We rent camera equipment to estate agents, surveyors and clubs, and want our own six-rotor camera drone for the hire fleet.
Many customers fly for the first time, so units land badly, travel daily and come back dirty.

1. We need 800 a year. It is a middle-priced product: no toy, and no film-studio machine.
2. With the propellers turning it must stay inside a 900 mm circle. With them off it must fit our transport case, 700 x 700 x 300 mm inside.
3. Ready to fly with the camera, it weighs no more than 2 kg.
4. It carries our compact camera: 86 wide, 51 high, 21 deep, lens running out 27 mm, 150 g, 1/4-20 socket underneath. Total payload is 1 kg, mount and camera included.
5. The camera keeps its horizon while the craft leans 20 degrees any way, and looks straight down in a hover.
6. It hovers for 15 minutes with that camera.
7. Rotor shake must not show in the pictures.
8. Standing on flat ground, the camera clears it by 25 mm wherever it points.
9. It survives a clumsy landing, such as a 300 mm drop onto grass.
10. Counter staff change the battery without tools, and propellers and landing gear with hand tools. Other repairs may go to our workshop, which can solder.
11. It works outdoors in dust and morning dew. We don't hire out in rain.
12. If the radio link drops, it comes home and lands by itself. If one motor stops, it still comes down under control.
13. The pilot can tell front from back in the air.

---

**What the circle and the clock allow**

The 900 mm circle and 15 minutes of hover pull against each other, so I start with the propellers. Six rotors on a circle stand as far from each other as from the centre. With 254 mm propellers at 280 mm, neighbours pass 26 mm apart and the span is 560 + 254 = 814 mm. Propellers of 305 mm with the same gap need a radius of 331 mm and a span of 967 mm: too big. At 203 mm the disc area falls to 64%, and hover power rises by a quarter. I stay with 254.

I estimate 155 W and 4,500 rpm for a hover at 1.5 kg. Ready to fly, the craft weighs 1.92 kg, and power grows with the mass to the power of 1.5: that makes 224 W, at 5,100 rpm. With a 14.8 V, 4.5 Ah pack it would be 50 g lighter, but four fifths of 67 Wh give 53 / 216 = 0.247 h, just short of 15 minutes. So it carries 5 Ah, or 74 Wh: 59 / 224 = 0.26 h.

The other load case is the full 1 kg payload, at about 2.67 kg in all. I reckon the arms for 800 g of thrust from each rotor. Hover torque is at most 224 W / 6 / 533 rad/s = 0.070 N m a motor, and 0.098 at 2.67 kg. The motor is rated at 0.09 lasting and 0.12 peak. So a rotor is sure of only 0.12 / 0.070 x 320 = 549 g, and all six of 3.3 kg, or 1.2 times 2.67 kg; the true thrust must be measured.

**A hub that clamps six tubes**

Folding arms would make a smaller case possible, but the rigid frame is 598 mm across without propellers and already fits. So the arms are fixed: 10 x 10 x 1 mm square tube in 6063, sawn, drilled and anodised. Square tube lies flat between two plates and under a motor, where round tube needs saddles. An 8 mm tube has less than half the stiffness (233 against 492 mm4). At full thrust the weakest section is the outer hub screw: 7.85 N x 208 mm / 72 mm3 = 23 MPa, or some 70 at the hole's edge, where 6063-T6 yields at 170. One red arm shows the front, and light strips under three arms help, red in front and blue behind.

Two 1.6 mm glass-epoxy plates, 166 mm across, hold each arm with two M3 screws. They are routed from sheet, as are most flat pieces here; at 800 a year I want no press tools for them. The dome is vacuum formed in ASA, because an injection mould that size is hard to earn back at this volume. Propellers and gear brackets are moulded in PA6-GF30. The blade's tail is 0.8 mm thick, the thinnest wall that fills, and costs some efficiency.

**Motors**

Stator, magnets and bearings are bought; base, bell, flux ring and shaft are turned. The 3 mm shaft runs in two 683 bearings, and a clip under the lower one takes the lift. The bell is pressed on with 0.3 mm left under its boss, so that the press never sets it down on the upper bearing. The propeller sits on flats and is held by one M5 locknut. One propeller of the wrong hand can flip the craft at take-off, and checklists get skipped. So each hand has its own seat and adapter: two flats 5.2 mm apart on a 7 mm round for clockwise, a 6 mm square for anticlockwise. The round is 0.8 mm too wide for the square's socket, and the square 0.6 mm too wide for the other. The seats are 7.5 mm tall. On a 3.5 mm seat a wrong propeller, resting on top, would still leave the nut 3 mm of thread; here the washer over it lies 0.8 mm above the stud's end, and the nut finds none. After work on a motor or adapter, the workshop runs that motor bare, to see that it turns the way of its seat.

**Camera under the middle**

A mount in front of the hub gives a clearer view, but 250 g placed 150 mm forward moves the balance by 20 mm. I hang it under the battery instead and pay in height: the arms stand 178 mm above the ground and the dome's top is at 249.

Direct-drive gimbal motors run more smoothly, but need their own controllers and a sensor at the camera. I take two micro servos and accept some gear play. For roll, a brass sleeve in an acetal hanger carries the weight, and the servo only pushes a lever through a ball link. Roll frame and camera weigh about 0.21 kg. With their mass about 40 mm below the axis, 25 degrees of roll takes 0.21 x 9.81 x 0.040 x 0.42 = 0.035 N m, against 0.17 lasting. Tilt passes close to the camera's centre; even 10 mm off balance, 0.17 kg needs 0.017 N m of 0.15.

In a hover the rotors shake at 85 Hz. The 250 g mount hangs on four hollow silicone balls of 1.45 N/mm, so it bounces at 24 Hz and passes about an eleventh of the vertical shake. Two posts catch it if the balls pull out.

**Legs that spring back**

Bent aluminium legs stay bent. I rout each pair of legs as one arch from 4 mm glass-epoxy, with two carbon rods as skids. If 2.67 kg lands at 5 g on one foot, that is 131 N on a 31 mm lever at the root of a 6.5 x 4 mm leg: 144 MPa, where the sheet bears some 350. The rods are glued into the arches, so the gear comes off as one set, by four M3 screws whose nuts can't turn. A single broken leg can't be changed at the counter.

**Power, boards and leads**

The pack, 23 mm thick, slides in from the side between sleeved 28 mm posts, and two straps draw it onto grip pads. A saddle holds the craft's half of the plug, so that plugging pulls on no solder joint. Six 12 A controllers stand in a ring on the distribution board, each with its own 15 A fuse, so that one failure leaves the other five supplied. Above them are the flight board on gel mounts, then navigation and satellite boards, whose antenna needs the top. Motor leads run inside the arms through grommets and are soldered to their controllers. That saves eighteen contacts, but makes an arm change a workshop job. The tilt servo's lead hangs in a loop for the roll. All boards have a conformal coat, since the dome is open below.

**Assembly**

The lower plate gets its standoffs, socket and gear brackets, then the battery plate with its straps already woven in. Arms with finished motors are laid over upright hub screws, then the top plate closes the hub. Boards, legs, camera mount, dome and propellers follow, and the battery comes last.

**Check against the brief**

1. Cost: not costed yet, which has to be done before release.
2. Size: met, 814 mm turning for 900; 598 mm across and 249 high in the case, for 700 and 300.
3. Mass: not shown, at about 1.92 kg of 2. The pieces add up to 1.84 kg; the leads and the parts on the boards, which the model doesn't weigh, add some 0.08 kg by my guess, so the first craft must be weighed.
4. Camera: met, with 89 mm between the cradle's feet for 86. Payload of 1 kg: missed. The rotors should lift it, for roughly 10 minutes, but the mount can't carry it. The load hangs 10 mm ahead of the balls' middle, so the front would sag about 2 mm and lie on a catch washer, and roll would need 0.16 N m of the 0.17 lasting. Heavy loads must hang from the battery plate without this mount. That takes a second carrier, on balls four times as stiff for four times the load. Its plate, its catch posts and the way a load is fastened to it have still to be worked out.
5. Camera angles: met as ranges, with 25 degrees of roll each way and tilt from 30 up to 90 down; how well the servos hold the horizon has to be tested. The end of the front arm stands only 21 degrees above a level lens, so a wide picture may show it, and in a 20 degree forward lean the arm stands in the middle of the picture. That stays open: the mount must move forward, or the buyer must agree to such pictures.
6. Hover time: likely, but not shown. The 5 Ah pack of about 500 g gives 59 Wh / 224 W = 0.26 h, or nearly 16 minutes at 1.92 kg; with 3.3 Ah it would be 12. The full payload asks up to 0.098 N m of each motor against 0.09 lasting; anything over calls for a stronger motor, so the true torque must be measured before release. So must the hover time, whose margin of about 5% rests on my estimate of 155 W at 1.5 kg.
7. Shake: to be tested; the ball stiffness is calculated.
8. Ground clearance: met, over 27 mm at full roll for the 25 asked, under the camera tray's corner.
9. Drop: to be tested. One foot bears 350 / 144 x 5 = 12 g, so in a 300 mm fall grass and legs must give at least 27 mm; if they don't, the legs must be wider.
10. Service: met for propellers and for landing gear as a set. The battery needs no tools, but both straps' tails must be drawn right out of their buckles and threaded again.
11. Dew and dust: to be tested. The coat gives no protection rating.
12. Lost link and lost motor: to be tested. Both depend on firmware still to be written. Four rotors can carry 1.92 kg at about 480 g and up to 0.105 N m each, which is over the lasting torque, but heading control may suffer. The full payload would ask up to 0.146, past the 0.12 peak: unless the measured torque is lower, it needs a larger stator.
13. Front and back: to be tested at flying distance.

The model that follows doesn't have the carrier for heavy loads yet. I hold back its release until it has.

design.py (build123d, millimetres) builds the pieces and their assembly, and ends with product, the parts list, where each made piece names the folder of its shop programs. Its other words: bodies: what moves as one, the first standing still; joins: how the copies of a body hold; joints: a tree, each at 0 in the pose drawn; loops: pins that close a linkage; cables: drawn only; order: each copy with the way it comes from, and how far; show: about six seconds of the product at work; yearly: how many are made in a year; spec: the ratings, loads, sizes and flows of such a product; drives: what moves each axis; tools: tool points with their payload; balances: it walks, flies, swims or balances; tolerances: datums, sizes and fits that matter, by piece. Part 1 of 3:

FILE: design.py
"""Six-rotor camera drone with a two-axis servo mount. z up, feet on z = 0, the red arm points along -y."""

import functools
import math

from build123d import *


# ---- Holes
M2_CLEAR, M3_CLEAR = 2.2, 3.2
M2_CORE, M3_CORE = 1.6, 2.5
SHORT_THREAD, STRIP_THREAD, LONG_THREAD = (4.8, 6), (5.7, 6.5), (6.8, 8)  # blind M2: depth tapped, depth drilled
CORNER = 1.3  # least inside radius of routed pieces

# ---- Arms and hub
ROTORS = 6
ROTOR_R = 280
FRONT = -90  # bearing of the red arm; the rotors are numbered clockwise from it
ARM, ARM_WALL, ARM_Z = 10, 1, 178
ARM_FROM, ARM_LENGTH = 19, 280
ARM_BOLTS = (42, 72)  # radii
CLIP_HOLE = 7.5  # room for the shaft's end and clip
LEAD_HOLE, LEAD_IN_R = 6, 261
LEAD_OUT_R = 80  # outboard of both bolts, so that no lead passes a screw in the tube
LIGHT_HOLE, LIGHT_IN_R = 4, 134
GROMMET_WALL, GROMMET_LIP = 0.75, 1
WIDE_WASHER = (M3_CLEAR, 9, 0.8)  # ISO 7093: carries a motor screw's load to the tube's side walls
PLATE_R, PLATE_T, PLATE_BORE = 83, 1.6, 24
SPOKE, WINDOW_OUT, WINDOW_CORNER = 16, 69, 5
TOP_WINDOW_IN, LOWER_WINDOW_IN = 38, 54
ARM_TOP, ARM_UNDER = ARM_Z + ARM / 2, ARM_Z - ARM / 2
HUB_TOP, HUB_UNDER = ARM_TOP + PLATE_T, ARM_UNDER - PLATE_T
LIGHT_FROM, LIGHT_PITCH, LIGHT_COUNT, LIGHT_W, LIGHT_T = 148, 10, 10, 8, 0.6
LIT_ARMS = (0, 2, 4)

# ---- Dome: corners of its outline as (half width, height, radius), and how square its top is
DOME_R, DOME_WALL, DOME_Z, DOME_DRAFT = 86.5, 0.9, 173.5, 3
DOME_SKIRT, DOME_H = 19.5, 75.5
DOME_OUTLINE = [(DOME_R, 0, 0), (DOME_R - DOME_SKIRT * math.tan(math.radians(DOME_DRAFT)), DOME_SKIRT, 9), (27.5, 73, 48), (6, DOME_H, 0)]
DOME_SQUARE, DOME_SQUARE_FROM, DOME_SQUARE_TO = 3, 22, 62
NOTCH_D, NOTCH_R, DOME_HOLE = 13, 88.2, 3.4  # a keyseat cutter, fed in from the side, opens each notch
BLOCK_ANGLES = (180, 60, -60)
BLOCK_W, BLOCK_FROM, BLOCK_BOLT = 22, 73, (77.5, 7)
BLOCK_R = DOME_R - DOME_WALL - (ARM_TOP - DOME_Z) * math.tan(math.radians(DOME_DRAFT))

# ---- Motor, heights from the top of the arm
MOTOR_D = 28
BASE_FOOT_D, BASE_CONE, BASE_H, BASE_FLOOR, BASE_WALL = 24, 3, 7, 4.3, 1.2
BASE_PAIRS = (19, 16)  # the standard M3 pairs of a 28 mm outrunner
BASE_VENT, BASE_VENT_R = 4.2, 8.5
OUTLET_D, OUTLET_Z, OUTLET_ANGLE = BASE_VENT, 3.1, -135
PHASE_WIRE, BUNCH, BUNCH_Z = 1.8, (0.95, 1.55), 4.25  # silicone wire of 0.5 mm2; two leads lie side by side, the third on them
SLEEVE_T, SLEEVE_RUN, SLEEVE_BEND = 0.2, (12, 18), (13, 18)  # heat-shrink over the bunch: wall; straight between two radii; radius and angle of its droop
TUBE_D, TUBE_TOP, TUBE_STEP_D, TUBE_LAND = 9, 20, 10.4, 5.8
BEARING_BORE, BEARING_D, BEARING_W, BEARING_RING = 3, 7, 3, 4.3  # 683
BEARING_SEAT = BEARING_D - 0.01  # N7
SHAFT_FIT = (0, 0.004)  # k5: a light press in both inner rings
BEARING_Z = (0.2, TUBE_TOP - BEARING_W)
SLOTS, STATOR_D, STATOR_Z, STATOR_H, COIL_END = 12, 22, 7.5, 11, 2
POLES, MAGNET_GAP, MAGNET_H = 14, 0.3, STATOR_H
RING_Z, RING_H, RING_BORE = 7.5, 14, 26
RING_LEAD = (0.15, 0.3)  # lead-in at both ends of the bore: depth, length; it leaves 2.4 of the bell's spigot to grip
BELL_Z = RING_Z + RING_H
BELL_SPIGOT, BELL_PRESS, BELL_SKIRT, BELL_TOP, BELL_TOP_D = 3, 0.05, 25, 29.5, 19
BELL_ROOM_D, BELL_ROOF, BELL_HUB_D, BELL_HUB_Z, BELL_BOSS_D = 23.6, 25.2, 9, 20.5, 4.2
BELL_BORE, BELL_LEAD = 2.98, 0.3
BELL_GAP = 0.3  # under the boss, 0.2 at the least: the press never sets the bell down on the upper inner ring
BELL_BOSS_Z = TUBE_TOP + BELL_GAP
MAGNET_Z = BELL_Z - BELL_SPIGOT - MAGNET_H  # the magnets stop against the bell's spigot
VENTS, VENT_R, VENT_W, VENT_ARC = 6, 10.3, 2.6, 26
SET_SCREW, SET_SCREW_L, SET_SCREW_Z, SET_SCREW_WAY = 2.5, 3, 23.5, 2.7
SHIM_T, CLIP_T, CLIP_D, GROOVE_D, GROOVE_W = 0.5, 0.6, 6, 2.3, 0.7  # DIN 6799 2.3
CLIP_TOP = BEARING_Z[0] - SHIM_T
SHAFT_D, SHAFT_FROM, SHAFT_TO = 3, -2.4, 31.5
SHAFT_FLAT, SHAFT_FLAT_L = 1.3, 4  # for the set screw: distance from the axis, length
ADAPTER_D, ADAPTER_T, ADAPTER_BOSS_D, ADAPTER_BOSS, ADAPTER_BOLT_R = 18.5, 2, 9.4, 4.3, 6.8
SEATS, SEAT_H = {-1: (7, 5.2, 2), 1: (7.6, 6, 4)}, 7.5  # by hand: diameter, width over the flats, their number. A wrong propeller stays on top, where the nut finds no thread
STUD, STUD_RELIEF_D, STUD_RELIEF, ADAPTER_H = 5, 3.8, 1.5, 21.5
PILOT_D, PILOT_DEPTH, PILOT_CORE, PILOT_DRILLED = 3.02, 2.5, 2.8, 3.2  # reamed, to centre the propeller

# ---- Propeller, 10 x 4.5 inch. Stations: radius, chord, thickness, share of the full pitch angle
PROP_R, PROP_PITCH, PROP_NOSE = 127, 114, 0.2
PROP_TAIL = 0.8  # the thinnest wall that the melt fills
PROP_HUB_D, PROP_HUB_H, PROP_ROOF, PROP_BORE, PROP_PLAY = 12, 9.5, 1.5, 5.1, 0.2
PROP_STATIONS = [(3, 8, 4, 0.08), (12, 11, 3.6, 0.4), (24, 18, 3, 0.85), (42, 26, 2.5, 1), (60, 29, 2.2, 1), (85, 25, 1.8, 1), (108, 18, 1.4, 1), (121, 11.5, 1.15, 1), (PROP_R, 5, 1, 1)]
PROP_Z = BELL_TOP + ADAPTER_BOSS + PROP_HUB_H / 2
PROP_BEARINGS = (8, -5, 15, 5, 20, -12)

# ---- Landing gear. Each leg's outer edge is three arcs: (radius, angle from upright at its end)
ARCH_Y, ARCH_T, ARCH_TOP, LEG_W = 92, 4, 175, 6.5
LEG_ARCS = ((87, 57), (160, 80), (480, None))
CHORD_W, CHORD_R, CHORD_UNDER, ARCH_PANEL = 4.7, 122, 154.5, 18
FOOT_R, EYE_D = 4, 3.1
ARCH_BOLT_X, ARCH_BOLT_Z = 6.5, 164.5
CLAMP_W, CLAMP_H = 26, 15
SKID_D, SKID_L = 3, 340
CAP_D, CAP_L, CAP_DEPTH, CAP_BORE = 6, 13, 10, 2.6
BRACKET_W, BRACKET_L, BRACKET_H, BRACKET_T, GUSSET_T, BRACKET_DRAFT = 32, 23, 12, 3, 2, 1
BRACKET_BOLT, NUT_SLOT, NUT_RIB = (10, ARM_BOLTS[1]), 5.7, (1.4, 2.4)
BRACKET_Y = ARCH_Y - ARCH_T / 2

# ---- Boards; the stack has four M3 on a 45 mm square
PCB, STACK, STACK_BOARD = 1.6, 45, 53
LOW_SPACER, TALL_SPACER, SPACER_AF, SPACER_STUD = 6, 12, 5.5, 6
GEL_H, GEL_D, GEL_END, GEL_AF = 8, 6.5, 1, 7  # the 47 g stack bounces at 38 Hz on four gel mounts, under half the rotors' 85 Hz in a hover
POWER_Z = HUB_TOP + LOW_SPACER
FLIGHT_Z = POWER_Z + PCB + GEL_H
NAVI_Z = FLIGHT_Z + PCB + TALL_SPACER
GPS_Z = NAVI_Z + PCB + TALL_SPACER
POWER_APOTHEM, POWER_BORE = 58, 20
CTRL_L, CTRL_W, CTRL_R, CTRL_LIFT = 43, 21, 52, 3
CTRL_Z = POWER_Z + PCB + CTRL_LIFT
PIN_D, PIN_HOLE, PIN_TAIL = 1.3, 1.4, 0.8
CTRL_PINS = [(-19, -3.5), (-19, 3.5)]  # plus, minus
BUS_AT, BUS_PITCH, BUS_PIN, BUS_HOLE = (19.3, 0), 2.54, 0.9, 1
CAN_D, CAN_L, CAN_LEAD, CAN_HOLE, CAN_PITCH, CAN_X, CAN_LIFT = 10, 20, 0.7, 0.8, 5, -15.5, 6.6
PHASE_PADS, PHASE_HOLE = [(x, 8.5) for x in (-11, -4.5, 2)], 1.7
PATCH, PATCH_T, PATCH_FEED = 25, 4, (0, 1.7)
BATTERY_PADS, BATTERY_HOLE = [(21, -31), (11.5, -35)], 2.8  # plus and minus, open from above between the flight board and the controllers
LEAD_WINDOW_IN = 27  # under them the top plate's window reaches further in
TRUNK_AT, LIGHT_SOCKET_R, SOCKET_INSET, SOCKET_H, SOCKET_PITCH = (-3, -33), 59, 3.25, 4.2, 1.25  # latching JST GH sockets
SERVO_HEADERS, SHUTTER_HEADER, SERVO_HEADER_Y, HEADER_L = (3.5, 12.5), -5.5, 22, 8.5  # three pins at 2.54 pitch
RECEIVER, RECEIVER_R = (24, 16, 6), 39

# ---- Battery: it slides in from +x between padded posts to a stop, leads last, and two straps draw it down on grip pads
BATTERY = (138, 76, 23)
BATTERY_PAD = (120, 10, 1.5)  # one along each edge of the plate
STANDOFF_L, STANDOFF_AT = 28, (19, 43)  # leaves 1.85 under the screw heads for a pack that swells
GUIDE_BORE, GUIDE_D = 6, 9  # hose over each standoff, 0.5 from the pack's flank
BATTERY_STOP = (6, BLOCK_W)
BAY_TOP = HUB_UNDER - STANDOFF_L
BATTERY_X, BATTERY_Z = (BATTERY[0] + BATTERY_STOP[0]) / 2 - BLOCK_BOLT[0], BAY_TOP + BATTERY_PAD[2]
BATTERY_END = BATTERY_X + BATTERY[0] / 2
BAY_WINDOW, BAY_TONGUE, BAY_T, BAY_LEAD = (60, 52), 64, 1.5, 1
BAY_UNDER = BAY_TOP - BAY_T
STOP_EDGE = 6.5  # from the stop's screws to the plate's end: over two diameters, so that the laminate doesn't crack
BAY_FROM, BAY_TO = -BLOCK_BOLT[0] - STOP_EDGE, BATTERY_END + 3
STRAP_W, STRAP_T, STRAP_X, STRAP_SLOT = 20, 1.5, 49.5, 3  # the straps lie between the rows of screw heads
STRAP_WEAVE = (-27, 4)  # from slot to slot a strap runs on top of the plate, out of the roll frame's way
BUCKLE, BUCKLE_WIRE = (STRAP_W + 4, 5.5), 1.6  # along the middle of its wire
BUCKLE_Y, BUCKLE_Z = 11, BAY_UNDER - STRAP_T - BUCKLE_WIRE / 2  # flat under the plate, behind the roll frame: only the strap's thin tail crosses the pack

# ---- T-plug: a saddle in its waist holds the craft's half under the lower plate
PLUG, PLUG_PITCH, PLUG_LENGTHS, PLUG_BLADE = (13, 8), 6, (12, 16), (4, 1.2, 8)  # lengths of the craft's half and the pack's
PLUG_WAIST, PLUG_PLAY, PLUG_GRIP = 0.5, 0.2, 0.06  # depth of the waist, its play in the saddle, and how far a blade spreads its contact
SADDLE_AT, SADDLE_T, SADDLE_W, SADDLE_H, SADDLE_BOLT, SADDLE_SEAT = (52, -53), 6, 19, 17, 6.5, 19  # the seat widens that arm's spoke
PLUG_AT = (SADDLE_AT[0] + PLUG_LENGTHS[0] / 2, SADDLE_AT[1], HUB_UNDER - PLUG[0] / 2)  # where its halves meet

# ---- Micro servo: z = 0 is the flange's face toward the horn, x runs along the case
SERVO_L, SERVO_W, SERVO_TOP, SERVO_BOTTOM, SERVO_BOSS = 23, 12, 3.5, -17.5, 6.5
SERVO_SEAMS = (-4, -14.5)  # between the three parts of its case
SERVO_MID = (SERVO_L - SERVO_W) / 2
FLANGE_L, FLANGE_T, SERVO_HOLES = 32, 2, 28
SERVO_WINDOW = (SERVO_L + 0.8, SERVO_W + 1)  # the routed corners pass a square-cornered case up to 12.4 wide
SPLINE_D, SPLINE_TEETH, SPLINE_TOP = 4.8, 20, 10
HORN_D, HORN_T, HORN_FACE, HORN_HUB_Z, HORN_R = 19, 2.5, 11.5, 7, 7

# ---- Camera mount
MOUNT_Y, ROLL_DROP, TILT_Z, TILT = -10, 12.5, 81, 25
ROLL_RANGE, ROLL_STOP, TILT_UP, TILT_DOWN = 25, 26.5, 30, 90
BASE_T = 2
DAMPER_H, DAMPER_D, DAMPER_WALL, DAMPER_SHOULDER = 8, 13, 0.8, 9.6  # the 250 g mount bounces at 24 Hz on four hollow balls
DAMPER_NECK, DAMPER_BORE, DAMPER_FLANGE, DAMPER_AT, DAMPER_RIM = 8, 6, (11, 1.5), (31, 47), 7
CATCH_D, CATCH_PLAY, CATCH_WASHER = 5, 2, (M3_CLEAR, 12, 1)  # two posts pass the mount base freely, and hold it if the balls pull out
CATCH_L = DAMPER_H + BASE_T + CATCH_PLAY
MOUNT_Z = BAY_UNDER - DAMPER_H - BASE_T
ROLL_Z = MOUNT_Z - ROLL_DROP
BRIDGE_T, BRIDGE_GAP, BRIDGE_TOP, LEVER = 2, 16, -1.5, 9
STOP_X = (ROLL_DROP * math.cos(math.radians(ROLL_STOP)) - BRIDGE_TOP) / math.sin(math.radians(ROLL_STOP))  # the mount base's shoulders, which the bridge meets
BRIDGE_FRONT, BRIDGE_BACK = MOUNT_Y - BRIDGE_GAP / 2 - BRIDGE_T, MOUNT_Y + BRIDGE_GAP / 2 + BRIDGE_T
PIVOT_D, PIVOT_PLAY, PIVOT_BORE = 5, 0.06, 3.1
HANGER_W, HANGER_L, HANGER_UNDER, HANGER_BOLT, REBATE, REBATE_FROM = 14, BRIDGE_GAP - 0.4, 5, 4.5, 5, 5
HANGER_BOLT_Y = MOUNT_Y - REBATE / 2
HOLDER_T, HOLDER_X, HOLDER_TOP, HOLDER_UNDER = 6, 53, 36, 12
HOLDER_BOLTS = [(HOLDER_X - HOLDER_T / 2, -5.5), (HOLDER_X - HOLDER_T / 2, -15)]  # from the roll axis
STRIP_X, STRIP_T, STRIP_BOLT, STRIP_BOLT_Z = -57, 1, 4.5, -7.5
END_BLOCK = (19, 7)
END_BLOCK_TOP = STRIP_BOLT_Z + END_BLOCK[1] / 2
END_BOLTS = [(STRIP_X + 9.3, STRIP_BOLT_Z), (STRIP_X + 16, STRIP_BOLT_Z)]
BUSH_FLANGE_D, BUSH_FLANGE, BUSH_L = 8, 1.3, 2.4
BALL_D, BALL_AT, BALL_H, EYE_OD, EYE_W, LINK_END_L, LINK_ROD = 4.2, 4.2, 5.8, 6.2, 2.4, 12, 14
HORN_SET = 360 / SPLINE_TEETH  # the roll horn goes on one tooth round, square to its link
LINK_Y = BRIDGE_BACK + BALL_AT
ROLL_SERVO = (27, LINK_Y + BALL_AT + HORN_FACE, MOUNT_Z - SERVO_WINDOW[1] / 2)
YOKE_L, YOKE_H, YOKE_BOLTS = 42, 16, 35
YOKE_X, YOKE_Y = ROLL_SERVO[0] - SERVO_MID, ROLL_SERVO[1] - HOLDER_T / 2
CHEEK_T, CHEEK_R, CHEEK_FOOT, CHEEK_FOOT_H, CHEEK_DROP = 2, 9.7, 6, 8, 28
CHEEK_X = (STRIP_X + BUSH_FLANGE + (BUSH_L + CHEEK_T) / 2, HOLDER_X - HORN_FACE)
TRAY_T, TRAY_W, TRAY_Y, TRAY_BOLTS = 2, 20, 4, 11
TRIPOD, TRIPOD_AT, TRIPOD_SLOT = 6.35, (1, TRAY_Y), (34, 6.6)  # 1/4-20 UNC
CAMERA, CAMERA_X, LENS_AT = (86, 21, 51), -8, (12, 25)
CAMERA_BAND, SEAM = 13, 0.4  # the band between its front and back covers; width and depth of a seam
LENS_STAGES = [(44, 1.5), (31, 10), (25, 19), (19, 27)]  # diameter, reach
LENS_SEAT = [(36, 1), (40, 2)]  # neck and flange inside the body: diameter, length
WHEEL_D, WHEEL_T, WHEEL_NECK = 24, 2.5, 3.5

UP = (Align.CENTER, Align.CENTER, Align.MIN)
DOWN = (Align.CENTER, Align.CENTER, Align.MAX)


def polar(radius, degrees):
    return radius * math.cos(math.radians(degrees)), radius * math.sin(math.radians(degrees))


def corners(x, y):
    return [(x, y), (-x, y), (-x, -y), (x, -y)]


def outline(points):
    """A sketch of a polygon whose corners are (x, y, radius)."""
    with BuildSketch() as sketch:
        Polygon(*[p[:2] for p in points], align=None)
        for x, y, radius in points:
            if radius:
                fillet(sketch.vertices().sort_by_distance((x, y, 0))[0], radius)
    return sketch.sketch


def section(points):
    """A half section (radius, height), to be revolved about z."""
    with BuildSketch(Plane.XZ) as sketch:
        Polygon(*points, align=None)
    return sketch.sketch


def blind_hole(size, core, size_depth, depth):
    """Drilled with a 118 degree point, then tapped or reamed to its size, from z = 0 downward."""
    with BuildPart() as hole:
        revolve(section([(0, 0), (size / 2, 0), (size / 2, -size_depth), (core / 2, -size_depth), (core / 2, -depth), (0, -depth - 0.3 * core)]), Axis.Z)
    return hole.part


def facing(at, way):
    """A place at a point, with its z along a direction."""
    return Location(Plane(at, z_dir=way))


ARM_ANGLES = [FRONT - 360 / ROTORS * k for k in range(ROTORS)]
BAY_ANGLES = [a - 180 / ROTORS for a in ARM_ANGLES]


# ---------------------------------------------------------------- Frame

LEAD_HOLES = [(LEAD_IN_R, (0, 0, -1), LEAD_HOLE), (LEAD_OUT_R, (0, -1, 0), LEAD_HOLE), (LIGHT_IN_R, (0, 0, -1), LIGHT_HOLE)]
LEAD_PLACES = [facing(Vector(x, 0, 0) + Vector(way) * (ARM - ARM_WALL) / 2, way) for x, way, _ in LEAD_HOLES]  # in the middle of the wall, z outward


def make_arm():
    """Square tube along x, measured from the craft's axis."""
    with BuildPart() as arm:
        with BuildSketch(Plane.YZ.offset(ARM_FROM)):
            Rectangle(ARM, ARM)
            Rectangle(ARM - 2 * ARM_WALL, ARM - 2 * ARM_WALL, mode=Mode.SUBTRACT)
        extrude(amount=ARM_LENGTH)
        with Locations(*[(x, 0, 0) for x in (*ARM_BOLTS, ROTOR_R - BASE_PAIRS[0] / 2, ROTOR_R + BASE_PAIRS[0] / 2)]):
            Hole(M3_CLEAR / 2)
        with Locations((ROTOR_R, 0, 0)):
            Cylinder(CLIP_HOLE / 2, ARM, align=UP, mode=Mode.SUBTRACT)
        for place, (_, _, diameter) in zip(LEAD_PLACES, LEAD_HOLES):
            with Locations(place):
                Cylinder(diameter / 2, 2 * ARM_WALL, mode=Mode.SUBTRACT)
    return arm.part


def centre_plate(windows, holes):
    """A round plate with a spoke along each arm. It is the same either way up."""
    with BuildPart() as plate:
        with BuildSketch():
            Circle(PLATE_R)
            Circle(PLATE_BORE / 2, mode=Mode.SUBTRACT)
            add(windows, mode=Mode.SUBTRACT)
        extrude(amount=PLATE_T)
        with Locations(*[polar(r, a) for r in ARM_BOLTS for a in ARM_ANGLES], *holes):
            Hole(M3_CLEAR / 2)
        with Locations(*[Rot(0, 0, a) * Pos(BLOCK_BOLT[0], side * BLOCK_BOLT[1]) for a in BLOCK_ANGLES for side in (-1, 1)]):
            Hole(M3_CLEAR / 2)
    return plate.part


def plate_windows(middle):
    """The six gaps between the plate's middle, its spokes and its rim."""
    with BuildSketch() as windows:
        Circle(WINDOW_OUT)
        add(middle, mode=Mode.SUBTRACT)
        for angle in ARM_ANGLES[:3]:
            Rectangle(2 * PLATE_R, SPOKE, rotation=angle, mode=Mode.SUBTRACT)
        fillet(windows.vertices(), WINDOW_CORNER)
    return windows.sketch


def make_top_plate():
    with BuildSketch() as middle:
        Circle(TOP_WINDOW_IN)
        Rectangle(PLATE_R, 2 * PLATE_R, align=(Align.MIN, Align.CENTER), mode=Mode.SUBTRACT)
        Rectangle(TOP_WINDOW_IN, 2 * LEAD_WINDOW_IN, align=(Align.MIN, Align.CENTER))
    return centre_plate(plate_windows(middle.sketch), corners(STACK / 2, STACK / 2))


SADDLE_BOLTS = [(SADDLE_AT[0], SADDLE_AT[1] + side * SADDLE_BOLT) for side in (-1, 1)]


def make_lower_plate():
    with BuildSketch() as middle:
        Circle(LOWER_WINDOW_IN)
        for angle, side in ((ARM_ANGLES[-1], Align.MAX), (ARM_ANGLES[-2], Align.MIN)):
            Rectangle(PLATE_R, SADDLE_SEAT, rotation=angle, align=(Align.MIN, side))
    with BuildPart() as plate:
        add(centre_plate(plate_windows(middle.sketch), corners(*STANDOFF_AT) + corners(*BRACKET_BOLT)))
        with Locations(*[(x, side * y) for x, y in SADDLE_BOLTS for side in (-1, 1)]):
            Hole(M2_CLEAR / 2)
    return plate.part


def make_socket_saddle():
    """y = 0 bears on the lower plate. It lies in the socket's waist, so that no pull or push reaches the leads."""
    half, depth = (PLUG[1] + PLUG_PLAY) / 2 - PLUG_WAIST, PLUG[0] - PLUG_WAIST + PLUG_PLAY / 2
    with BuildPart() as saddle:
        extrude(outline([(-SADDLE_W / 2, 0, 0), (-SADDLE_W / 2, -SADDLE_H, 0.8), (SADDLE_W / 2, -SADDLE_H, 0.8), (SADDLE_W / 2, 0, 0),
                         (half, 0, 0.5), (half, -depth, CORNER), (-half, -depth, CORNER), (-half, 0, 0.5)]), SADDLE_T)
        with Locations(*[facing((side * SADDLE_BOLT, 0, SADDLE_T / 2), (0, 1, 0)) for side in (-1, 1)]):
            Hole(M2_CLEAR / 2)
    return saddle.part


def make_dome_block():
    """Spaces the plates at the rim and takes a dome screw."""
    with BuildPart() as block:
        with BuildSketch() as plan:
            with Locations((BLOCK_FROM, 0)):
                Rectangle(BLOCK_R, BLOCK_W, align=(Align.MIN, Align.CENTER))
            Circle(BLOCK_R, mode=Mode.INTERSECT)
            fillet(plan.vertices(), 2)
        extrude(amount=ARM)
        with Locations(*[(BLOCK_BOLT[0], side * BLOCK_BOLT[1]) for side in (-1, 1)]):
            Hole(M3_CLEAR / 2)
        with Locations(facing((BLOCK_R, 0, ARM / 2), (1, 0, 0))):
            Hole(3 / 2)
    return block.part


def dome_rows(inset, count=30):
    """(half width, height, fullness) at even steps along the dome's outline, moved in by inset."""
    with BuildLine() as line:
        Polyline(*[p[:2] for p in DOME_OUTLINE])
        for x, y, radius in DOME_OUTLINE[1:-1]:
            fillet(line.vertices().sort_by_distance((x, y, 0))[0], radius)
    path, rows = Wire(line.edges()), []
    for k in range(count):
        point, way = path @ (k / (count - 1)), path % (k / (count - 1))
        way *= math.copysign(1, way.Y)
        t = min(max((point.Y - DOME_SQUARE_FROM) / (DOME_SQUARE_TO - DOME_SQUARE_FROM), 0), 1)
        rows.append((point.X - inset * way.Y, point.Y + inset * way.X, 2 + (DOME_SQUARE - 2) * t * t * (2 - t)))
    return sorted(rows, key=lambda row: row[1])


def dome_body(inset, below=0):
    """The solid under the dome's skin: round at the rim, a rounded square at the top. below carries the skirt on downward."""
    rows = dome_rows(inset)
    step = rows[1][1] - rows[0][1]
    rows = [(rows[0][0] + k * (rows[0][0] - rows[1][0]), rows[0][1] - k * step, 2) for k in range(math.ceil(below / step), 0, -1)] + rows
    rings = []
    for half, height, n in rows:
        points = [(*polar(half / (abs(c) ** n + abs(s) ** n) ** (1 / n), a), height) for a in range(15, 375, 15) for c, s in [polar(1, a)]]
        rings.append(Wire([Edge.make_spline(points, periodic=True, parameters=list(range(len(points) + 1)))]))
    return Solid.make_loft(rings)


def make_dome():
    with BuildPart() as dome:
        add(dome_body(0))
        add(dome_body(DOME_WALL, below=2), mode=Mode.SUBTRACT)
        with PolarLocations(NOTCH_R, ROTORS, start_angle=FRONT):
            Cylinder(NOTCH_D / 2, 2 * (ARM_TOP - DOME_Z), mode=Mode.SUBTRACT)
        with Locations(*[facing((*polar(DOME_R, a), ARM_Z - DOME_Z), (*polar(1, a), 0)) for a in BLOCK_ANGLES]):
            Cylinder(DOME_HOLE / 2, 6, mode=Mode.SUBTRACT)
    return dome.part


# ---------------------------------------------------------------- Landing gear

def leg_arcs():
    """(centre, outer radius, first angle, last angle) of the right leg's arcs, with angles from the x axis."""
    arcs, centre, start = [], Vector(0, ARCH_TOP - LEG_ARCS[0][0]), 90
    for radius, lean in LEG_ARCS:
        if arcs:
            centre = centre + Vector(polar(arcs[-1][1] - radius, start))
        end = 90 - lean if lean else math.degrees(math.asin((FOOT_R - centre.Y) / (radius - LEG_W / 2)))
        arcs.append((centre, radius, start, end))
        start = end
    return arcs


FOOT_X = (leg_arcs()[-1][0] + Vector(polar(LEG_ARCS[-1][0] - LEG_W / 2, leg_arcs()[-1][3]))).X


def under_legs(inset):
    """All that lies between the legs' edges, moved in by inset."""
    with BuildSketch() as area:
        with BuildLine():
            for k, (centre, radius, start, end) in enumerate(leg_arcs()):
                last = CenterArc(centre, radius - inset, start if k else 180 - end, end - start if k else 2 * end - 180)
                if k:
                    mirror(last, Plane.YZ)
            foot = last @ 1
            Polyline(foot, (0, 0), (-foot.X, foot.Y)) if inset == 0 else Polyline(foot, (foot.X, -FOOT_R), (-foot.X, -FOOT_R), (-foot.X, foot.Y))
        make_face()
    return area.sketch


def make_arch():
    """Both legs and the doubled crown in one routed piece; y is the height."""
    chord = (0, CHORD_UNDER - CHORD_R)
    with BuildSketch() as opening:
        add(under_legs(LEG_W))
        with Locations(chord):
            Circle(CHORD_R, mode=Mode.INTERSECT)
        fillet(opening.vertices().group_by(Axis.Y)[-1], 12)
    with BuildSketch() as windows:
        with Locations(leg_arcs()[0][0]):
            Circle(LEG_ARCS[0][0] - CHORD_W)
        with Locations(chord):
            Circle(CHORD_R + CHORD_W, mode=Mode.SUBTRACT)
        Rectangle(2 * ARCH_PANEL, 3 * ARCH_TOP, mode=Mode.SUBTRACT)
        fillet(windows.vertices(), CORNER)
    with BuildPart() as arch:
        with BuildSketch():
            add(under_legs(0))
            add(opening.sketch, mode=Mode.SUBTRACT)
            add(windows.sketch, mode=Mode.SUBTRACT)
            with Locations((0, ARM_UNDER)):
                Rectangle(3 * ARCH_PANEL, ARM, align=(Align.CENTER, Align.MIN), mode=Mode.SUBTRACT)
            with Locations((-FOOT_X, FOOT_R), (FOOT_X, FOOT_R)):
                Circle(FOOT_R)
        extrude(amount=ARCH_T)
        with Locations((-FOOT_X, FOOT_R), (FOOT_X, FOOT_R)):
            Hole(EYE_D / 2)
        with Locations((-ARCH_BOLT_X, ARCH_BOLT_Z), (ARCH_BOLT_X, ARCH_BOLT_Z)):
            Hole(M3_CLEAR / 2)
    return arch.part


def make_arch_clamp():
    with BuildPart() as clamp:
        with BuildSketch():
            RectangleRounded(CLAMP_W, CLAMP_H, 2)
        extrude(amount=PLATE_T)
        with Locations((-ARCH_BOLT_X, 0), (ARCH_BOLT_X, 0)):
            Hole(M3_CLEAR / 2)
    return clamp.part


def make_gear_bracket():
    """An angle with two gussets: z = 0 bears on the lower plate, y = 0 on the arch."""
    lean = BRACKET_H * math.tan(math.radians(BRACKET_DRAFT))
    with BuildPart() as bracket:
        with BuildSketch(Plane.XY):
            Rectangle(BRACKET_W, BRACKET_L, align=(Align.CENTER, Align.MIN))
        with BuildSketch(Plane.XY.offset(-BRACKET_H)):
            Rectangle(BRACKET_W - 2 * lean, BRACKET_L - lean, align=(Align.CENTER, Align.MIN))
        loft(ruled=True)
        with BuildSketch(Plane.YZ):
            Polygon((BRACKET_T + 1, -BRACKET_H), (BRACKET_L, -BRACKET_H), (BRACKET_L, -BRACKET_T), align=None)
        extrude(amount=BRACKET_W, both=True, mode=Mode.SUBTRACT)
        with BuildSketch(Plane.XY.offset(-BRACKET_T)) as pocket:
            with Locations((0, BRACKET_T)):
                Rectangle(BRACKET_W - 2 * GUSSET_T, 2 * BRACKET_L, align=(Align.CENTER, Align.MIN))
            with Locations(*[(side * ARCH_BOLT_X + rib * (NUT_SLOT + NUT_RIB[0]) / 2, BRACKET_T) for side in (-1, 1) for rib in (-1, 1)]):  # ribs keep the nuts from turning
                Rectangle(*NUT_RIB, align=(Align.CENTER, Align.MIN), mode=Mode.SUBTRACT)
            fillet(pocket.vertices(), 0.5)
        extrude(amount=-BRACKET_H, taper=-BRACKET_DRAFT, mode=Mode.SUBTRACT)
        floor = bracket.faces().filter_by(Axis.Z).sort_by(Axis.Z)[-2]
        fillet(floor.edges().sort_by(Axis.Y)[:-1], 0.45)
        with Locations(*[(side * BRACKET_BOLT[0], BRACKET_Y - BRACKET_BOLT[1]) for side in (-1, 1)]):
            Hole(M3_CLEAR / 2)
        with Locations((0, BRACKET_Y - ARM_BOLTS[1])):  # passes over the head of the arm screw
            Hole(6.4 / 2)
        with Locations(*[facing((side * ARCH_BOLT_X, 0, ARCH_BOLT_Z - HUB_UNDER), (0, 1, 0)) for side in (-1, 1)]):
            Cylinder(M3_CLEAR / 2, BRACKET_T + 1, align=UP, mode=Mode.SUBTRACT)
    return bracket.part


def make_skid_cap():
    """z = 0 is its mouth."""
    with BuildPart() as cap:
        Cylinder(CAP_D / 2, CAP_L, align=UP)
        fillet(cap.edges().sort_by(Axis.Z)[-1], 2.5)
        Cylinder(CAP_BORE / 2, CAP_DEPTH, align=UP, mode=Mode.SUBTRACT)
    return cap.part


def make_skid_rod():
    with BuildPart() as rod:
        Cylinder(SKID_D / 2, SKID_L)
        chamfer(rod.edges().filter_by(GeomType.CIRCLE), 0.3)
    return rod.part


# ---------------------------------------------------------------- Motor

BASE_THREADS = [polar(BASE_PAIRS[k % 2] / 2, 90 * k) for k in range(4)]
BASE_VENTS = [polar(BASE_VENT_R, 45 + 90 * k) for k in range(4)]
ADAPTER_BOLTS = [polar(ADAPTER_BOLT_R, 60 + 120 * k) for k in range(3)]


def make_motor_base():
    seat, land, low = BEARING_SEAT / 2, TUBE_LAND / 2, BEARING_Z[0] + BEARING_W
    with BuildPart() as base:
        revolve(section([(seat + 0.3, 0), (BASE_FOOT_D / 2, 0), (MOTOR_D / 2, BASE_CONE), (MOTOR_D / 2, BASE_H), (TUBE_STEP_D / 2, BASE_H), (TUBE_STEP_D / 2, STATOR_Z),
                         (TUBE_D / 2, STATOR_Z), (TUBE_D / 2, TUBE_TOP - 0.3), (TUBE_D / 2 - 0.3, TUBE_TOP), (seat + 0.3, TUBE_TOP), (seat, TUBE_TOP - 0.3),
                         (seat, BEARING_Z[1]), (land, BEARING_Z[1]), (land, low), (seat, low), (seat, 0.3)]), Axis.Z)
        with BuildSketch(Plane.XY.offset(BASE_FLOOR)):  # room for the end turns
            Circle(MOTOR_D / 2 - BASE_WALL)
            Circle(TUBE_STEP_D / 2, mode=Mode.SUBTRACT)
        extrude(amount=BASE_H, mode=Mode.SUBTRACT)
        with Locations(*BASE_THREADS):
            Hole(3 / 2)
        with Locations(*BASE_VENTS):
            Hole(BASE_VENT / 2)
        with BuildSketch(Plane.XY.offset(OUTLET_Z)):  # notch for the three leads
            with Locations(polar(MOTOR_D / 2, OUTLET_ANGLE)):
                Rectangle(MOTOR_D - 2 * BASE_VENT_R, OUTLET_D, rotation=OUTLET_ANGLE)
        extrude(amount=BASE_H, mode=Mode.SUBTRACT)
    return base.part


def make_lead_sleeve():
    """Shrunk on the three leads, along x: it lines the base's notch and stiffens them where they leave it."""
    with BuildPart() as sleeve:
        with BuildLine(Plane.XZ) as way:
            run = Line(*[(r, BUNCH_Z) for r in SLEEVE_RUN])
            JernArc(run @ 1, run % 1, SLEEVE_BEND[0], -SLEEVE_BEND[1])
        with BuildSketch(mode=Mode.PRIVATE) as centres:
            Polygon((-BUNCH[0], 0), (BUNCH[0], 0), (0, BUNCH[1]), align=None)
        with BuildSketch(Plane((SLEEVE_RUN[0], 0, BUNCH_Z), x_dir=(0, 1, 0), z_dir=(1, 0, 0))):
            offset(centres.sketch, PHASE_WIRE / 2 + SLEEVE_T)
            offset(centres.sketch, PHASE_WIRE / 2, mode=Mode.SUBTRACT)
        sweep(path=way.line)
    return sleeve.part


def make_end_bell():
    spigot, low = (RING_BORE + BELL_PRESS) / 2, BELL_Z - BELL_SPIGOT
    with BuildPart() as bell:
        revolve(section([(BELL_BORE / 2 + BELL_LEAD, BELL_BOSS_Z), (BELL_BOSS_D / 2, BELL_BOSS_Z), (BELL_BOSS_D / 2, BELL_HUB_Z), (BELL_HUB_D / 2, BELL_HUB_Z), (BELL_HUB_D / 2, BELL_ROOF),
                         (BELL_ROOM_D / 2, BELL_ROOF), (BELL_ROOM_D / 2, low), (spigot - 0.3, low), (spigot, low + 0.3), (spigot, BELL_Z), (MOTOR_D / 2, BELL_Z),
                         (MOTOR_D / 2, BELL_SKIRT), (BELL_TOP_D / 2, BELL_TOP), (BELL_BORE / 2, BELL_TOP), (BELL_BORE / 2, BELL_BOSS_Z + BELL_LEAD)]), Axis.Z)
        with BuildSketch(Plane.XY.offset(BELL_ROOF)):
            with BuildLine(mode=Mode.PRIVATE):
                middle = CenterArc((0, 0), VENT_R, (360 / VENTS - VENT_ARC) / 2, VENT_ARC)
            with PolarLocations(0, VENTS):
                SlotArc(middle, VENT_W)
        extrude(amount=BELL_TOP, mode=Mode.SUBTRACT)
        with Locations(*ADAPTER_BOLTS):
            Hole(2 / 2)
        with Locations(facing((0, 0, SET_SCREW_Z), (1, 0, 0))):
            Cylinder(SET_SCREW / 2, MOTOR_D, align=UP, mode=Mode.SUBTRACT)
        with Locations(facing((BELL_HUB_D, 0, SET_SCREW_Z), (1, 0, 0))):
            Cylinder(SET_SCREW_WAY / 2, MOTOR_D, align=UP, mode=Mode.SUBTRACT)
    return bell.part


def make_flux_ring():
    bore, (deep, long) = RING_BORE / 2, RING_LEAD
    with BuildPart() as ring:
        revolve(section([(bore, long), (bore + deep, 0), (MOTOR_D / 2, 0), (MOTOR_D / 2, RING_H), (bore + deep, RING_H), (bore, RING_H - long)]), Axis.Z)
    return ring.part


def make_shaft():
    with BuildPart() as shaft:
        with Locations((0, 0, SHAFT_FROM)):
            Cylinder(SHAFT_D / 2, SHAFT_TO - SHAFT_FROM, align=UP)
        chamfer(shaft.edges().filter_by(GeomType.CIRCLE), 0.3)
        revolve(section([(GROOVE_D / 2, CLIP_TOP - GROOVE_W), (SHAFT_D, CLIP_TOP - GROOVE_W), (SHAFT_D, CLIP_TOP), (GROOVE_D / 2, CLIP_TOP)]), Axis.Z, mode=Mode.SUBTRACT)
        with Locations((SHAFT_FLAT, 0, SET_SCREW_Z)):
            Box(SHAFT_D, SHAFT_D, SHAFT_FLAT_L, align=(Align.MIN, Align.CENTER, Align.CENTER), mode=Mode.SUBTRACT)
    return shaft.part


def propeller_adapter(hand):
    """z = 0 lies on the end bell; the shaft's end centres it. Its seat takes no propeller of the other hand."""
    (across, width, flats), seat = SEATS[hand], ADAPTER_BOSS + SEAT_H
    with BuildPart() as adapter:
        revolve(section([(0, 0), (ADAPTER_D / 2, 0), (ADAPTER_D / 2, ADAPTER_T), (ADAPTER_BOSS_D / 2, ADAPTER_T), (ADAPTER_BOSS_D / 2, ADAPTER_BOSS), (across / 2, ADAPTER_BOSS),
                         (across / 2, seat - 0.3), (across / 2 - 0.3, seat), (STUD_RELIEF_D / 2, seat), (STUD_RELIEF_D / 2, seat + STUD_RELIEF), (STUD / 2, seat + STUD_RELIEF),
                         (STUD / 2, ADAPTER_H - 0.6), (STUD / 2 - 0.6, ADAPTER_H), (0, ADAPTER_H)]), Axis.Z)
        with Locations(*[Pos(0, 0, ADAPTER_BOSS) * Rot(0, 0, 360 / flats * k) * Pos(0, (width + across) / 2) for k in range(flats)]):
            Box(across, across, SEAT_H, align=UP, mode=Mode.SUBTRACT)
        with Locations(*ADAPTER_BOLTS):
            Hole(M2_CLEAR / 2)
        add(blind_hole(PILOT_D, PILOT_CORE, PILOT_DEPTH, PILOT_DRILLED), rotation=(180, 0, 0), mode=Mode.SUBTRACT)
    return adapter.part


def make_propeller_adapter_cw():
    return propeller_adapter(-1)


def make_propeller_adapter_ccw():
    return propeller_adapter(1)


def make_stator_core():
    with BuildPart() as core:
        with BuildSketch(Plane.XY.offset(STATOR_Z)):
            Circle(STATOR_D / 2)
            Circle(STATOR_D / 2 - 0.8, mode=Mode.SUBTRACT)
            with PolarLocations(STATOR_D / 2, SLOTS, start_angle=180 / SLOTS):
                Rectangle(3, 1.2, mode=Mode.SUBTRACT)
            with PolarLocations(STATOR_D / 4, SLOTS):
                Rectangle(STATOR_D / 2 - 1, 1.6)
            Circle(TUBE_D / 2 + 1.5)
            Circle(TUBE_D / 2 + 0.02, mode=Mode.SUBTRACT)
        extrude(amount=STATOR_H)
    return core.part


def make_stator_winding():
    """Twelve coils, joined by the ring of their cross leads."""
    inner, outer = TUBE_D / 2 + 1.8, STATOR_D / 2 - 1
    with BuildPart() as winding:
        for k in range(SLOTS):
            way = (*polar(1, 360 / SLOTS * k), 0)
            with BuildSketch(Plane(Vector(way) * inner + Vector(0, 0, STATOR_Z + STATOR_H / 2), x_dir=(0, 0, 1), z_dir=way)):
                SlotOverall(STATOR_H + 2 * COIL_END, 3.2)
                Rectangle(STATOR_H, 1.6, mode=Mode.SUBTRACT)
            extrude(amount=outer - inner)
        with BuildSketch(Plane.XY.offset(STATOR_Z - COIL_END)):
            Circle(inner + 1.2)
            Circle(inner - 0.4, mode=Mode.SUBTRACT)
        extrude(amount=1)
    return winding.part


def make_magnet_ring():
    with BuildPart() as magnets:
        with BuildSketch(Plane.XY.offset(MAGNET_Z)):
            Circle(RING_BORE / 2 - 0.02)
            Circle(STATOR_D / 2 + MAGNET_GAP, mode=Mode.SUBTRACT)
            with PolarLocations(STATOR_D / 2, POLES):
                Rectangle(3.4, 1.1, mode=Mode.SUBTRACT)
        extrude(amount=MAGNET_H)
    return magnets.part


def make_ring(bore, diameter, height):
    """A washer, a shim, a sleeve or one ring of a bearing."""
    with BuildPart() as ring:
        Cylinder(diameter / 2, height, align=UP)
        Hole(bore / 2)
    return ring.part


def make_e_clip():
    with BuildPart() as clip:
        with BuildSketch():
            Circle(CLIP_D / 2)
            Circle(GROOVE_D / 2, mode=Mode.SUBTRACT)
            Rectangle(CLIP_D, 1.94, align=(Align.MIN, Align.CENTER), mode=Mode.SUBTRACT)
        extrude(amount=CLIP_T)
    return clip.part


# ---------------------------------------------------------------- Propeller

def blade_row(radius):
    """(width in plan, thickness, slope) of the blade at a radius, on smooth curves through the stations."""
    rows = PROP_STATIONS
    k = min(max(sum(r[0] <= radius for r in rows) - 1, 0), len(rows) - 2)
    span = rows[k + 1][0] - rows[k][0]
    t = (radius - rows[k][0]) / span

    def rate(j, i):
        a, b = rows[max(j - 1, 0)], rows[min(j + 1, len(rows) - 1)]
        return (b[i] - a[i]) / (b[0] - a[0]) * span

    chord, thick, share = [(1 + 2 * t) * (1 - t) ** 2 * rows[k][i] + t * (1 - t) ** 2 * rate(k, i) + t * t * (3 - 2 * t) * rows[k + 1][i] + t * t * (t - 1) * rate(k + 1, i) for i in (1, 2, 3)]
    angle = min(share, 1) * math.atan(PROP_PITCH / (2 * math.pi * radius))
    return chord * math.cos(angle), thick, math.tan(angle)


def blade_section(radius, hand):
    """The aerofoil at a radius; its round nose lies toward hand * y. The mould parts on a narrow land at the nose, and on the tail's."""
    width, thick, slope = blade_row(radius)
    crown = (thick * math.hypot(1, slope) - PROP_TAIL) / 0.75
    belly = crown * (0.1 + 0.4 * math.exp(-(radius / 16) ** 2))
    nose, tail = (land * math.hypot(1, slope) / 2 for land in (PROP_NOSE, PROP_TAIL))

    def point(share, lift):
        return Vector(radius, hand * width * (0.45 - share), slope * width * (0.45 - share) + lift)

    upper = [point(0, nose), point(0, tail + crown - belly), point(0.55, tail + crown - belly), point(1, tail)]
    lower = [point(1, -tail), point(0.55, -tail - belly), point(0, -tail - belly), point(0, -nose)]
    return Wire([Edge.make_bezier(*upper), Edge.make_line(upper[-1], lower[0]), Edge.make_bezier(*lower), Edge.make_line(lower[-1], upper[0])])


def propeller_blank(hand):
    """The propeller as it leaves the mould; hand is 1 for one that turns anticlockwise from above."""
    root, count, (across, width, flats) = PROP_STATIONS[0][0], 26, SEATS[hand]
    blade = Solid.make_loft([blade_section(root + (PROP_R - root) * k / (count - 1), hand) for k in range(count)])
    with BuildPart() as propeller:
        Cylinder(PROP_HUB_D / 2, PROP_HUB_H, rotation=(0, 0, 90))
        add(blade)
        add(blade, rotation=(0, 0, 180))
        with BuildSketch(Plane.XY.offset(-PROP_HUB_H / 2)):  # keyed seat
            Circle((across + PROP_PLAY) / 2)
            for k in range(flats // 2):
                Rectangle(PROP_HUB_D, width + PROP_PLAY, rotation=90 * k, mode=Mode.INTERSECT)
        extrude(amount=PROP_HUB_H - PROP_ROOF, mode=Mode.SUBTRACT)
    return propeller.part


def propeller(hand):
    with BuildPart() as bored:
        add(propeller_blank(hand))
        Hole(PROP_BORE / 2)
    return bored.part


def make_propeller_cw():
    return propeller(-1)


def make_propeller_ccw():
    return propeller(1)

# ---------------------------------------------------------------- Camera mount

def make_battery_plate():
    """Carries the whole pack and shields it from the roll frame; the mount hangs from its ears. A key reaches the inner arm screws through it, the outer ones past its tongues."""
    (x, y), edge = (at + DAMPER_RIM for at in DAMPER_AT), BATTERY[1] / 2
    step, tongue = BATTERY_PAD[0] / 2 + 0.5, BAY_TONGUE / 2
    ear = [(step, tongue, 2), (step, edge, 1), (x, edge, CORNER), (x, y, DAMPER_RIM)]
    side = [(BAY_TO, tongue, 2), *ear, *((-a, b, radius) for a, b, radius in reversed(ear)), (BAY_FROM + 8, tongue, 3), (BAY_FROM, BATTERY_STOP[1] / 2 + 2, 5)]
    with BuildPart() as plate:
        with BuildSketch():
            add(outline(side + [(a, -b, radius) for a, b, radius in reversed(side)]))
            RectangleRounded(*BAY_WINDOW, 5, mode=Mode.SUBTRACT)
            with Locations(*[(way * STRAP_X, across) for way in (-1, 1) for across in (STRAP_WEAVE[0] + STRAP_SLOT / 2, STRAP_WEAVE[1] - STRAP_SLOT / 2)]):
                SlotCenterToCenter(STRAP_W, STRAP_SLOT, mode=Mode.SUBTRACT)
        extrude(amount=BAY_T)
        with BuildSketch(Plane.XZ):  # lead-in for the pack
            Polygon((BAY_TO - BAY_LEAD, BAY_T), (BAY_TO, BAY_T - BAY_LEAD), (BAY_TO, BAY_T), align=None)
        extrude(amount=edge, both=True, mode=Mode.SUBTRACT)
        with Locations(*corners(*STANDOFF_AT), *[(-BLOCK_BOLT[0], way * BLOCK_BOLT[1]) for way in (-1, 1)], *[polar(ARM_BOLTS[0], a) for a in ARM_ANGLES]):
            Hole(M3_CLEAR / 2)
        with Locations(*corners(*DAMPER_AT)):
            Hole(DAMPER_NECK / 2)
    return plate.part


def make_battery_stop():
    """Shuts the far end of the bay with a flat face; the screws of a dome block pass through it."""
    with BuildPart() as stop:
        Box(*BATTERY_STOP, STANDOFF_L, align=UP)
        with Locations(*[(0, side * BLOCK_BOLT[1]) for side in (-1, 1)]):
            Hole(M3_CLEAR / 2)
    return stop.part


HANGER_BOLTS = [(side * HANGER_BOLT, HANGER_BOLT_Y) for side in (-1, 1)]
YOKE_SCREWS = [(YOKE_X + side * YOKE_BOLTS / 2, YOKE_Y) for side in (-1, 1)]
PLATE_SCREWS, CATCHES = corners(*STANDOFF_AT)[0::2], corners(*STANDOFF_AT)[1::2]


def make_mount_base():
    """Its shoulders stop the roll, its waist clears the link, and a wing carries the roll servo"""
    (x, y), waist, wing = (at + DAMPER_RIM for at in DAMPER_AT), 11, YOKE_X + YOKE_L / 2 + 0.5
    shoulder, ear = BRIDGE_FRONT + BRIDGE_T + 3, DAMPER_AT[1] - DAMPER_RIM
    with BuildPart() as base:
        extrude(outline([(-STOP_X, 5 - ear, 5), (-x, -ear, 5), (-x, -y, DAMPER_RIM), (x, -y, DAMPER_RIM), (x, -ear, 5), (STOP_X, 5 - ear, 5), (STOP_X, shoulder, 2), (waist, shoulder, 5),
                         (waist, YOKE_Y - 4.5, 3), (wing, YOKE_Y - 4.5, 3), (wing, YOKE_Y + 4.5, 4), (x, 30, 6), (x, y, DAMPER_RIM), (-x, y, DAMPER_RIM), (-x, ear, 5),
                         (-waist, 26, 8), (-waist, shoulder, 5), (-STOP_X, shoulder, 2)]), BASE_T)
        with Locations((0, -ear), (0, ear)):
            Hole(9)
        with Locations(*corners(*DAMPER_AT)):
            Hole(DAMPER_NECK / 2)
        with Locations(*CATCHES):
            Hole(CATCH_D / 2 + CATCH_PLAY)
        with Locations(*HANGER_BOLTS, *YOKE_SCREWS):
            Hole(M2_CLEAR / 2)
    return base.part


def make_roll_hanger():
    """The roll axis is z, with z = 0 at the back; the rebate clears the lever's nut."""
    top = MOUNT_Z - ROLL_Z
    with BuildPart() as hanger:
        extrude(outline([(-HANGER_W / 2, -HANGER_UNDER, 5), (HANGER_W / 2, -HANGER_UNDER, 5), (HANGER_W / 2, top, 0), (-HANGER_W / 2, top, 0)]), HANGER_L)
        with Locations((0, REBATE_FROM, 0)):
            Box(HANGER_W, top, REBATE, align=(Align.CENTER, Align.MIN, Align.MIN), mode=Mode.SUBTRACT)
        Hole(PIVOT_D / 2)
        with Locations(*[facing((side * HANGER_BOLT, top, (HANGER_L + REBATE) / 2), (0, 1, 0)) for side in (-1, 1)]):
            add(blind_hole(2, M2_CORE, *LONG_THREAD), mode=Mode.SUBTRACT)
    return hanger.part


def make_roll_sleeve():
    with BuildPart() as sleeve:
        Cylinder((PIVOT_D - PIVOT_PLAY) / 2, BRIDGE_GAP, align=UP)
        chamfer(sleeve.edges().filter_by(GeomType.CIRCLE), 0.3)
        Hole(PIVOT_BORE / 2)
    return sleeve.part


def make_roll_servo_yoke():
    """The servo lies in its open top; y = 0 bears on the mount base."""
    with BuildPart() as yoke:
        length, depth = SERVO_WINDOW
        extrude(outline([(-YOKE_L / 2, 0, 0), (-YOKE_L / 2, -YOKE_H, 5), (YOKE_L / 2, -YOKE_H, 5), (YOKE_L / 2, 0, 0),
                         (length / 2, 0, 0), (length / 2, -depth, CORNER), (-length / 2, -depth, CORNER), (-length / 2, 0, 0)]), HOLDER_T)
        with Locations(*[(side * SERVO_HOLES / 2, -depth / 2) for side in (-1, 1)]):
            Hole(2 / 2)
        with Locations(*[facing((side * YOKE_BOLTS / 2, 0, HOLDER_T / 2), (0, 1, 0)) for side in (-1, 1)]):
            add(blind_hole(2, M2_CORE, *SHORT_THREAD), mode=Mode.SUBTRACT)
    return yoke.part


def make_bridge_plate():
    """Front and back of the roll frame; the origin is the roll axis, and the lever stands above it."""
    top, under, right = BRIDGE_TOP, -7.5, HOLDER_X + 3
    low, inner = END_BLOCK_TOP - END_BLOCK[1], STRIP_X + END_BLOCK[0]
    with BuildPart() as plate:
        extrude(outline([(inner + 2, top, 20), (STRIP_X, END_BLOCK_TOP, 3), (STRIP_X, low, 3), (inner, low, 3), (inner + 5, under, 4), (right - 15, under, 4), (right - 10.5, under - 11, 4),
                         (right, under - 11, 4), (right, top, 6), (5, top, 3), (3, LEVER + 3, 2.8), (-3, LEVER + 3, 2.8), (-5, top, 3)]), BRIDGE_T)
        Hole(M3_CLEAR / 2)
        with Locations((0, LEVER), *HOLDER_BOLTS, *END_BOLTS):
            Hole(M2_CLEAR / 2)
    return plate.part


def make_tilt_servo_holder():
    """The origin is the tilt axis, y is up, z = 0 takes the servo's flange."""
    with BuildPart() as holder:
        half = BRIDGE_GAP / 2
        extrude(outline([(-half, -HOLDER_UNDER, 5), (half, -HOLDER_UNDER, 5), (half, HOLDER_TOP, 0), (-half, HOLDER_TOP, 0)]), HOLDER_T)
        with BuildSketch():
            with Locations((0, SERVO_MID)):
                RectangleRounded(*SERVO_WINDOW[::-1], CORNER)
        extrude(amount=HOLDER_T, mode=Mode.SUBTRACT)
        with Locations(*[(0, SERVO_MID + side * SERVO_HOLES / 2) for side in (-1, 1)]):
            Hole(2 / 2)
        with Locations(*[facing((0, ROLL_Z - TILT_Z + z, HOLDER_T / 2), (1, 0, 0)) for _, z in HOLDER_BOLTS]):
            Hole(M2_CLEAR / 2)
    return holder.part


def make_end_block():
    """Spaces the bridge plates at the left and carries the pivot strip; x and y as on the plates."""
    with BuildPart() as block:
        with BuildSketch():
            with Locations((STRIP_X, END_BLOCK_TOP)):
                RectangleRounded(*END_BLOCK, 0.5, align=(Align.MIN, Align.MAX))
        extrude(amount=BRIDGE_GAP)
        with Locations(*END_BOLTS):
            Hole(M2_CLEAR / 2)
        with Locations(*[facing((STRIP_X, STRIP_BOLT_Z, BRIDGE_GAP / 2 + side * STRIP_BOLT), (-1, 0, 0)) for side in (-1, 1)]):
            add(blind_hole(2, M2_CORE, *STRIP_THREAD), mode=Mode.SUBTRACT)
    return block.part


def make_pivot_strip():
    """The origin is the tilt axis, y is up."""
    bolts = ROLL_Z - TILT_Z + STRIP_BOLT_Z
    with BuildPart() as strip:
        extrude(outline([(-5, -5, 4.5), (5, -5, 4.5), (BRIDGE_GAP / 2, bolts + 2.7, 2), (-BRIDGE_GAP / 2, bolts + 2.7, 2)]), STRIP_T)
        Hole(M3_CLEAR / 2)
        with Locations((-STRIP_BOLT, bolts), (STRIP_BOLT, bolts)):
            Hole(M2_CLEAR / 2)
    return strip.part


def make_tilt_bush():
    with BuildPart() as bush:
        journal, top = (PIVOT_D - PIVOT_PLAY) / 2, BUSH_FLANGE + BUSH_L
        revolve(section([(PIVOT_BORE / 2, 0), (BUSH_FLANGE_D / 2, 0), (BUSH_FLANGE_D / 2, BUSH_FLANGE), (journal, BUSH_FLANGE), (journal, top - 0.3), (journal - 0.3, top), (PIVOT_BORE / 2, top)]), Axis.Z)
    return bush.part


def make_cradle_cheek():
    """Serves both sides: the bore runs on the bush at the left, the two holes take the horn at the right. x points forward, y up."""
    back, front, top = -TRAY_Y - TRAY_W / 2, -TRAY_Y + TRAY_W / 2, CHEEK_FOOT_H - CHEEK_DROP
    with BuildPart() as cheek:
        with BuildSketch():
            add(outline([(back, -CHEEK_DROP, 1.5), (front, -CHEEK_DROP, 1.5), (front, top, 0), (CHEEK_R - 1, 0, 0), (1 - CHEEK_R, 0, 0), (back, top, 0)]))
            Circle(CHEEK_R)
        extrude(amount=CHEEK_FOOT)
        with Locations((0, top, CHEEK_T)):
            Box(2 * TRAY_W, 2 * CHEEK_DROP, CHEEK_FOOT, align=(Align.CENTER, Align.MIN, Align.MIN), mode=Mode.SUBTRACT)
        Hole(PIVOT_D / 2)
        with Locations((0, HORN_R), (0, -HORN_R)):
            Hole(M2_CLEAR / 2)
        with Locations(*[facing((-TRAY_Y + side * TRAY_BOLTS / 2, -CHEEK_DROP, CHEEK_FOOT / 2), (0, -1, 0)) for side in (-1, 1)]):
            add(blind_hole(2, M2_CORE, *SHORT_THREAD), mode=Mode.SUBTRACT)
    return cheek.part


TRAY_SCREWS = [(x - CHEEK_FOOT / 2, TRAY_Y + side * TRAY_BOLTS / 2) for x in CHEEK_X for side in (-1, 1)]


def make_camera_tray():
    """The slot passes a 1/4-20 screw, wherever a camera has its socket."""
    left, right = CHEEK_X[0] - CHEEK_FOOT, CHEEK_X[1]
    with BuildPart() as tray:
        with BuildSketch():
            with Locations(((left + right) / 2, TRAY_Y)):
                RectangleRounded(right - left, TRAY_W, 1.5)
                SlotOverall(*TRIPOD_SLOT, mode=Mode.SUBTRACT)
        extrude(amount=TRAY_T)
        with Locations(*TRAY_SCREWS):
            Hole(M2_CLEAR / 2)
    return tray.part


# ---------------------------------------------------------------- Boards, bare

def on_controller(bay, x, y):
    """Where a point of the controller in a bay lies on the distribution board."""
    point = (Rot(0, 0, BAY_ANGLES[bay] - 90) * Pos(x, CTRL_R + y)).position
    return point.X, point.Y


BUS_PINS = [(BUS_AT[0], BUS_AT[1] + side * BUS_PITCH / 2) for side in (-1, 1)]
CAN_PINS = [(CAN_X, side * CAN_PITCH / 2) for side in (-1, 1)]


def make_distribution_board():
    with BuildPart() as board:
        with BuildSketch() as plan:
            RegularPolygon(POWER_APOTHEM, ROTORS, major_radius=False, rotation=FRONT)
            fillet(plan.vertices(), 6)
            Circle(POWER_BORE / 2, mode=Mode.SUBTRACT)
        extrude(amount=PCB)
        with Locations(*corners(STACK / 2, STACK / 2)):
            Hole(M3_CLEAR / 2)
        for points, diameter in ((CTRL_PINS, PIN_HOLE), (BUS_PINS, BUS_HOLE)):
            with Locations(*[on_controller(bay, *p) for bay in range(ROTORS) for p in points]):
                Hole(diameter / 2)
        with Locations(*BATTERY_PADS):
            Hole(BATTERY_HOLE / 2)
    return board.part


def make_motor_controller():
    with BuildPart() as board:
        with BuildSketch():
            RectangleRounded(CTRL_L, CTRL_W, 1)
        extrude(amount=PCB)
        for points, diameter in ((CTRL_PINS, PIN_HOLE), (BUS_PINS, BUS_HOLE), (CAN_PINS, CAN_HOLE), (PHASE_PADS, PHASE_HOLE)):
            with Locations(*points):
                Hole(diameter / 2)
    return board.part


def stack_board(pins=()):
    with BuildPart() as board:
        with BuildSketch():
            RectangleRounded(STACK_BOARD, STACK_BOARD, 3)
        extrude(amount=PCB)
        with Locations(*corners(STACK / 2, STACK / 2)):
            Hole(M3_CLEAR / 2)
        for pin in pins:
            with Locations(pin):
                Hole(BUS_HOLE / 2)
    return board.part


def make_flight_board():
    """The headers for the two servos and a shutter release lie at the back."""
    return stack_board([(x + step, SERVO_HEADER_Y) for x in (*SERVO_HEADERS, SHUTTER_HEADER) for step in (-BUS_PITCH, 0, BUS_PITCH)])


def make_navigation_board():
    return stack_board()


def make_satellite_board():
    return stack_board([PATCH_FEED])
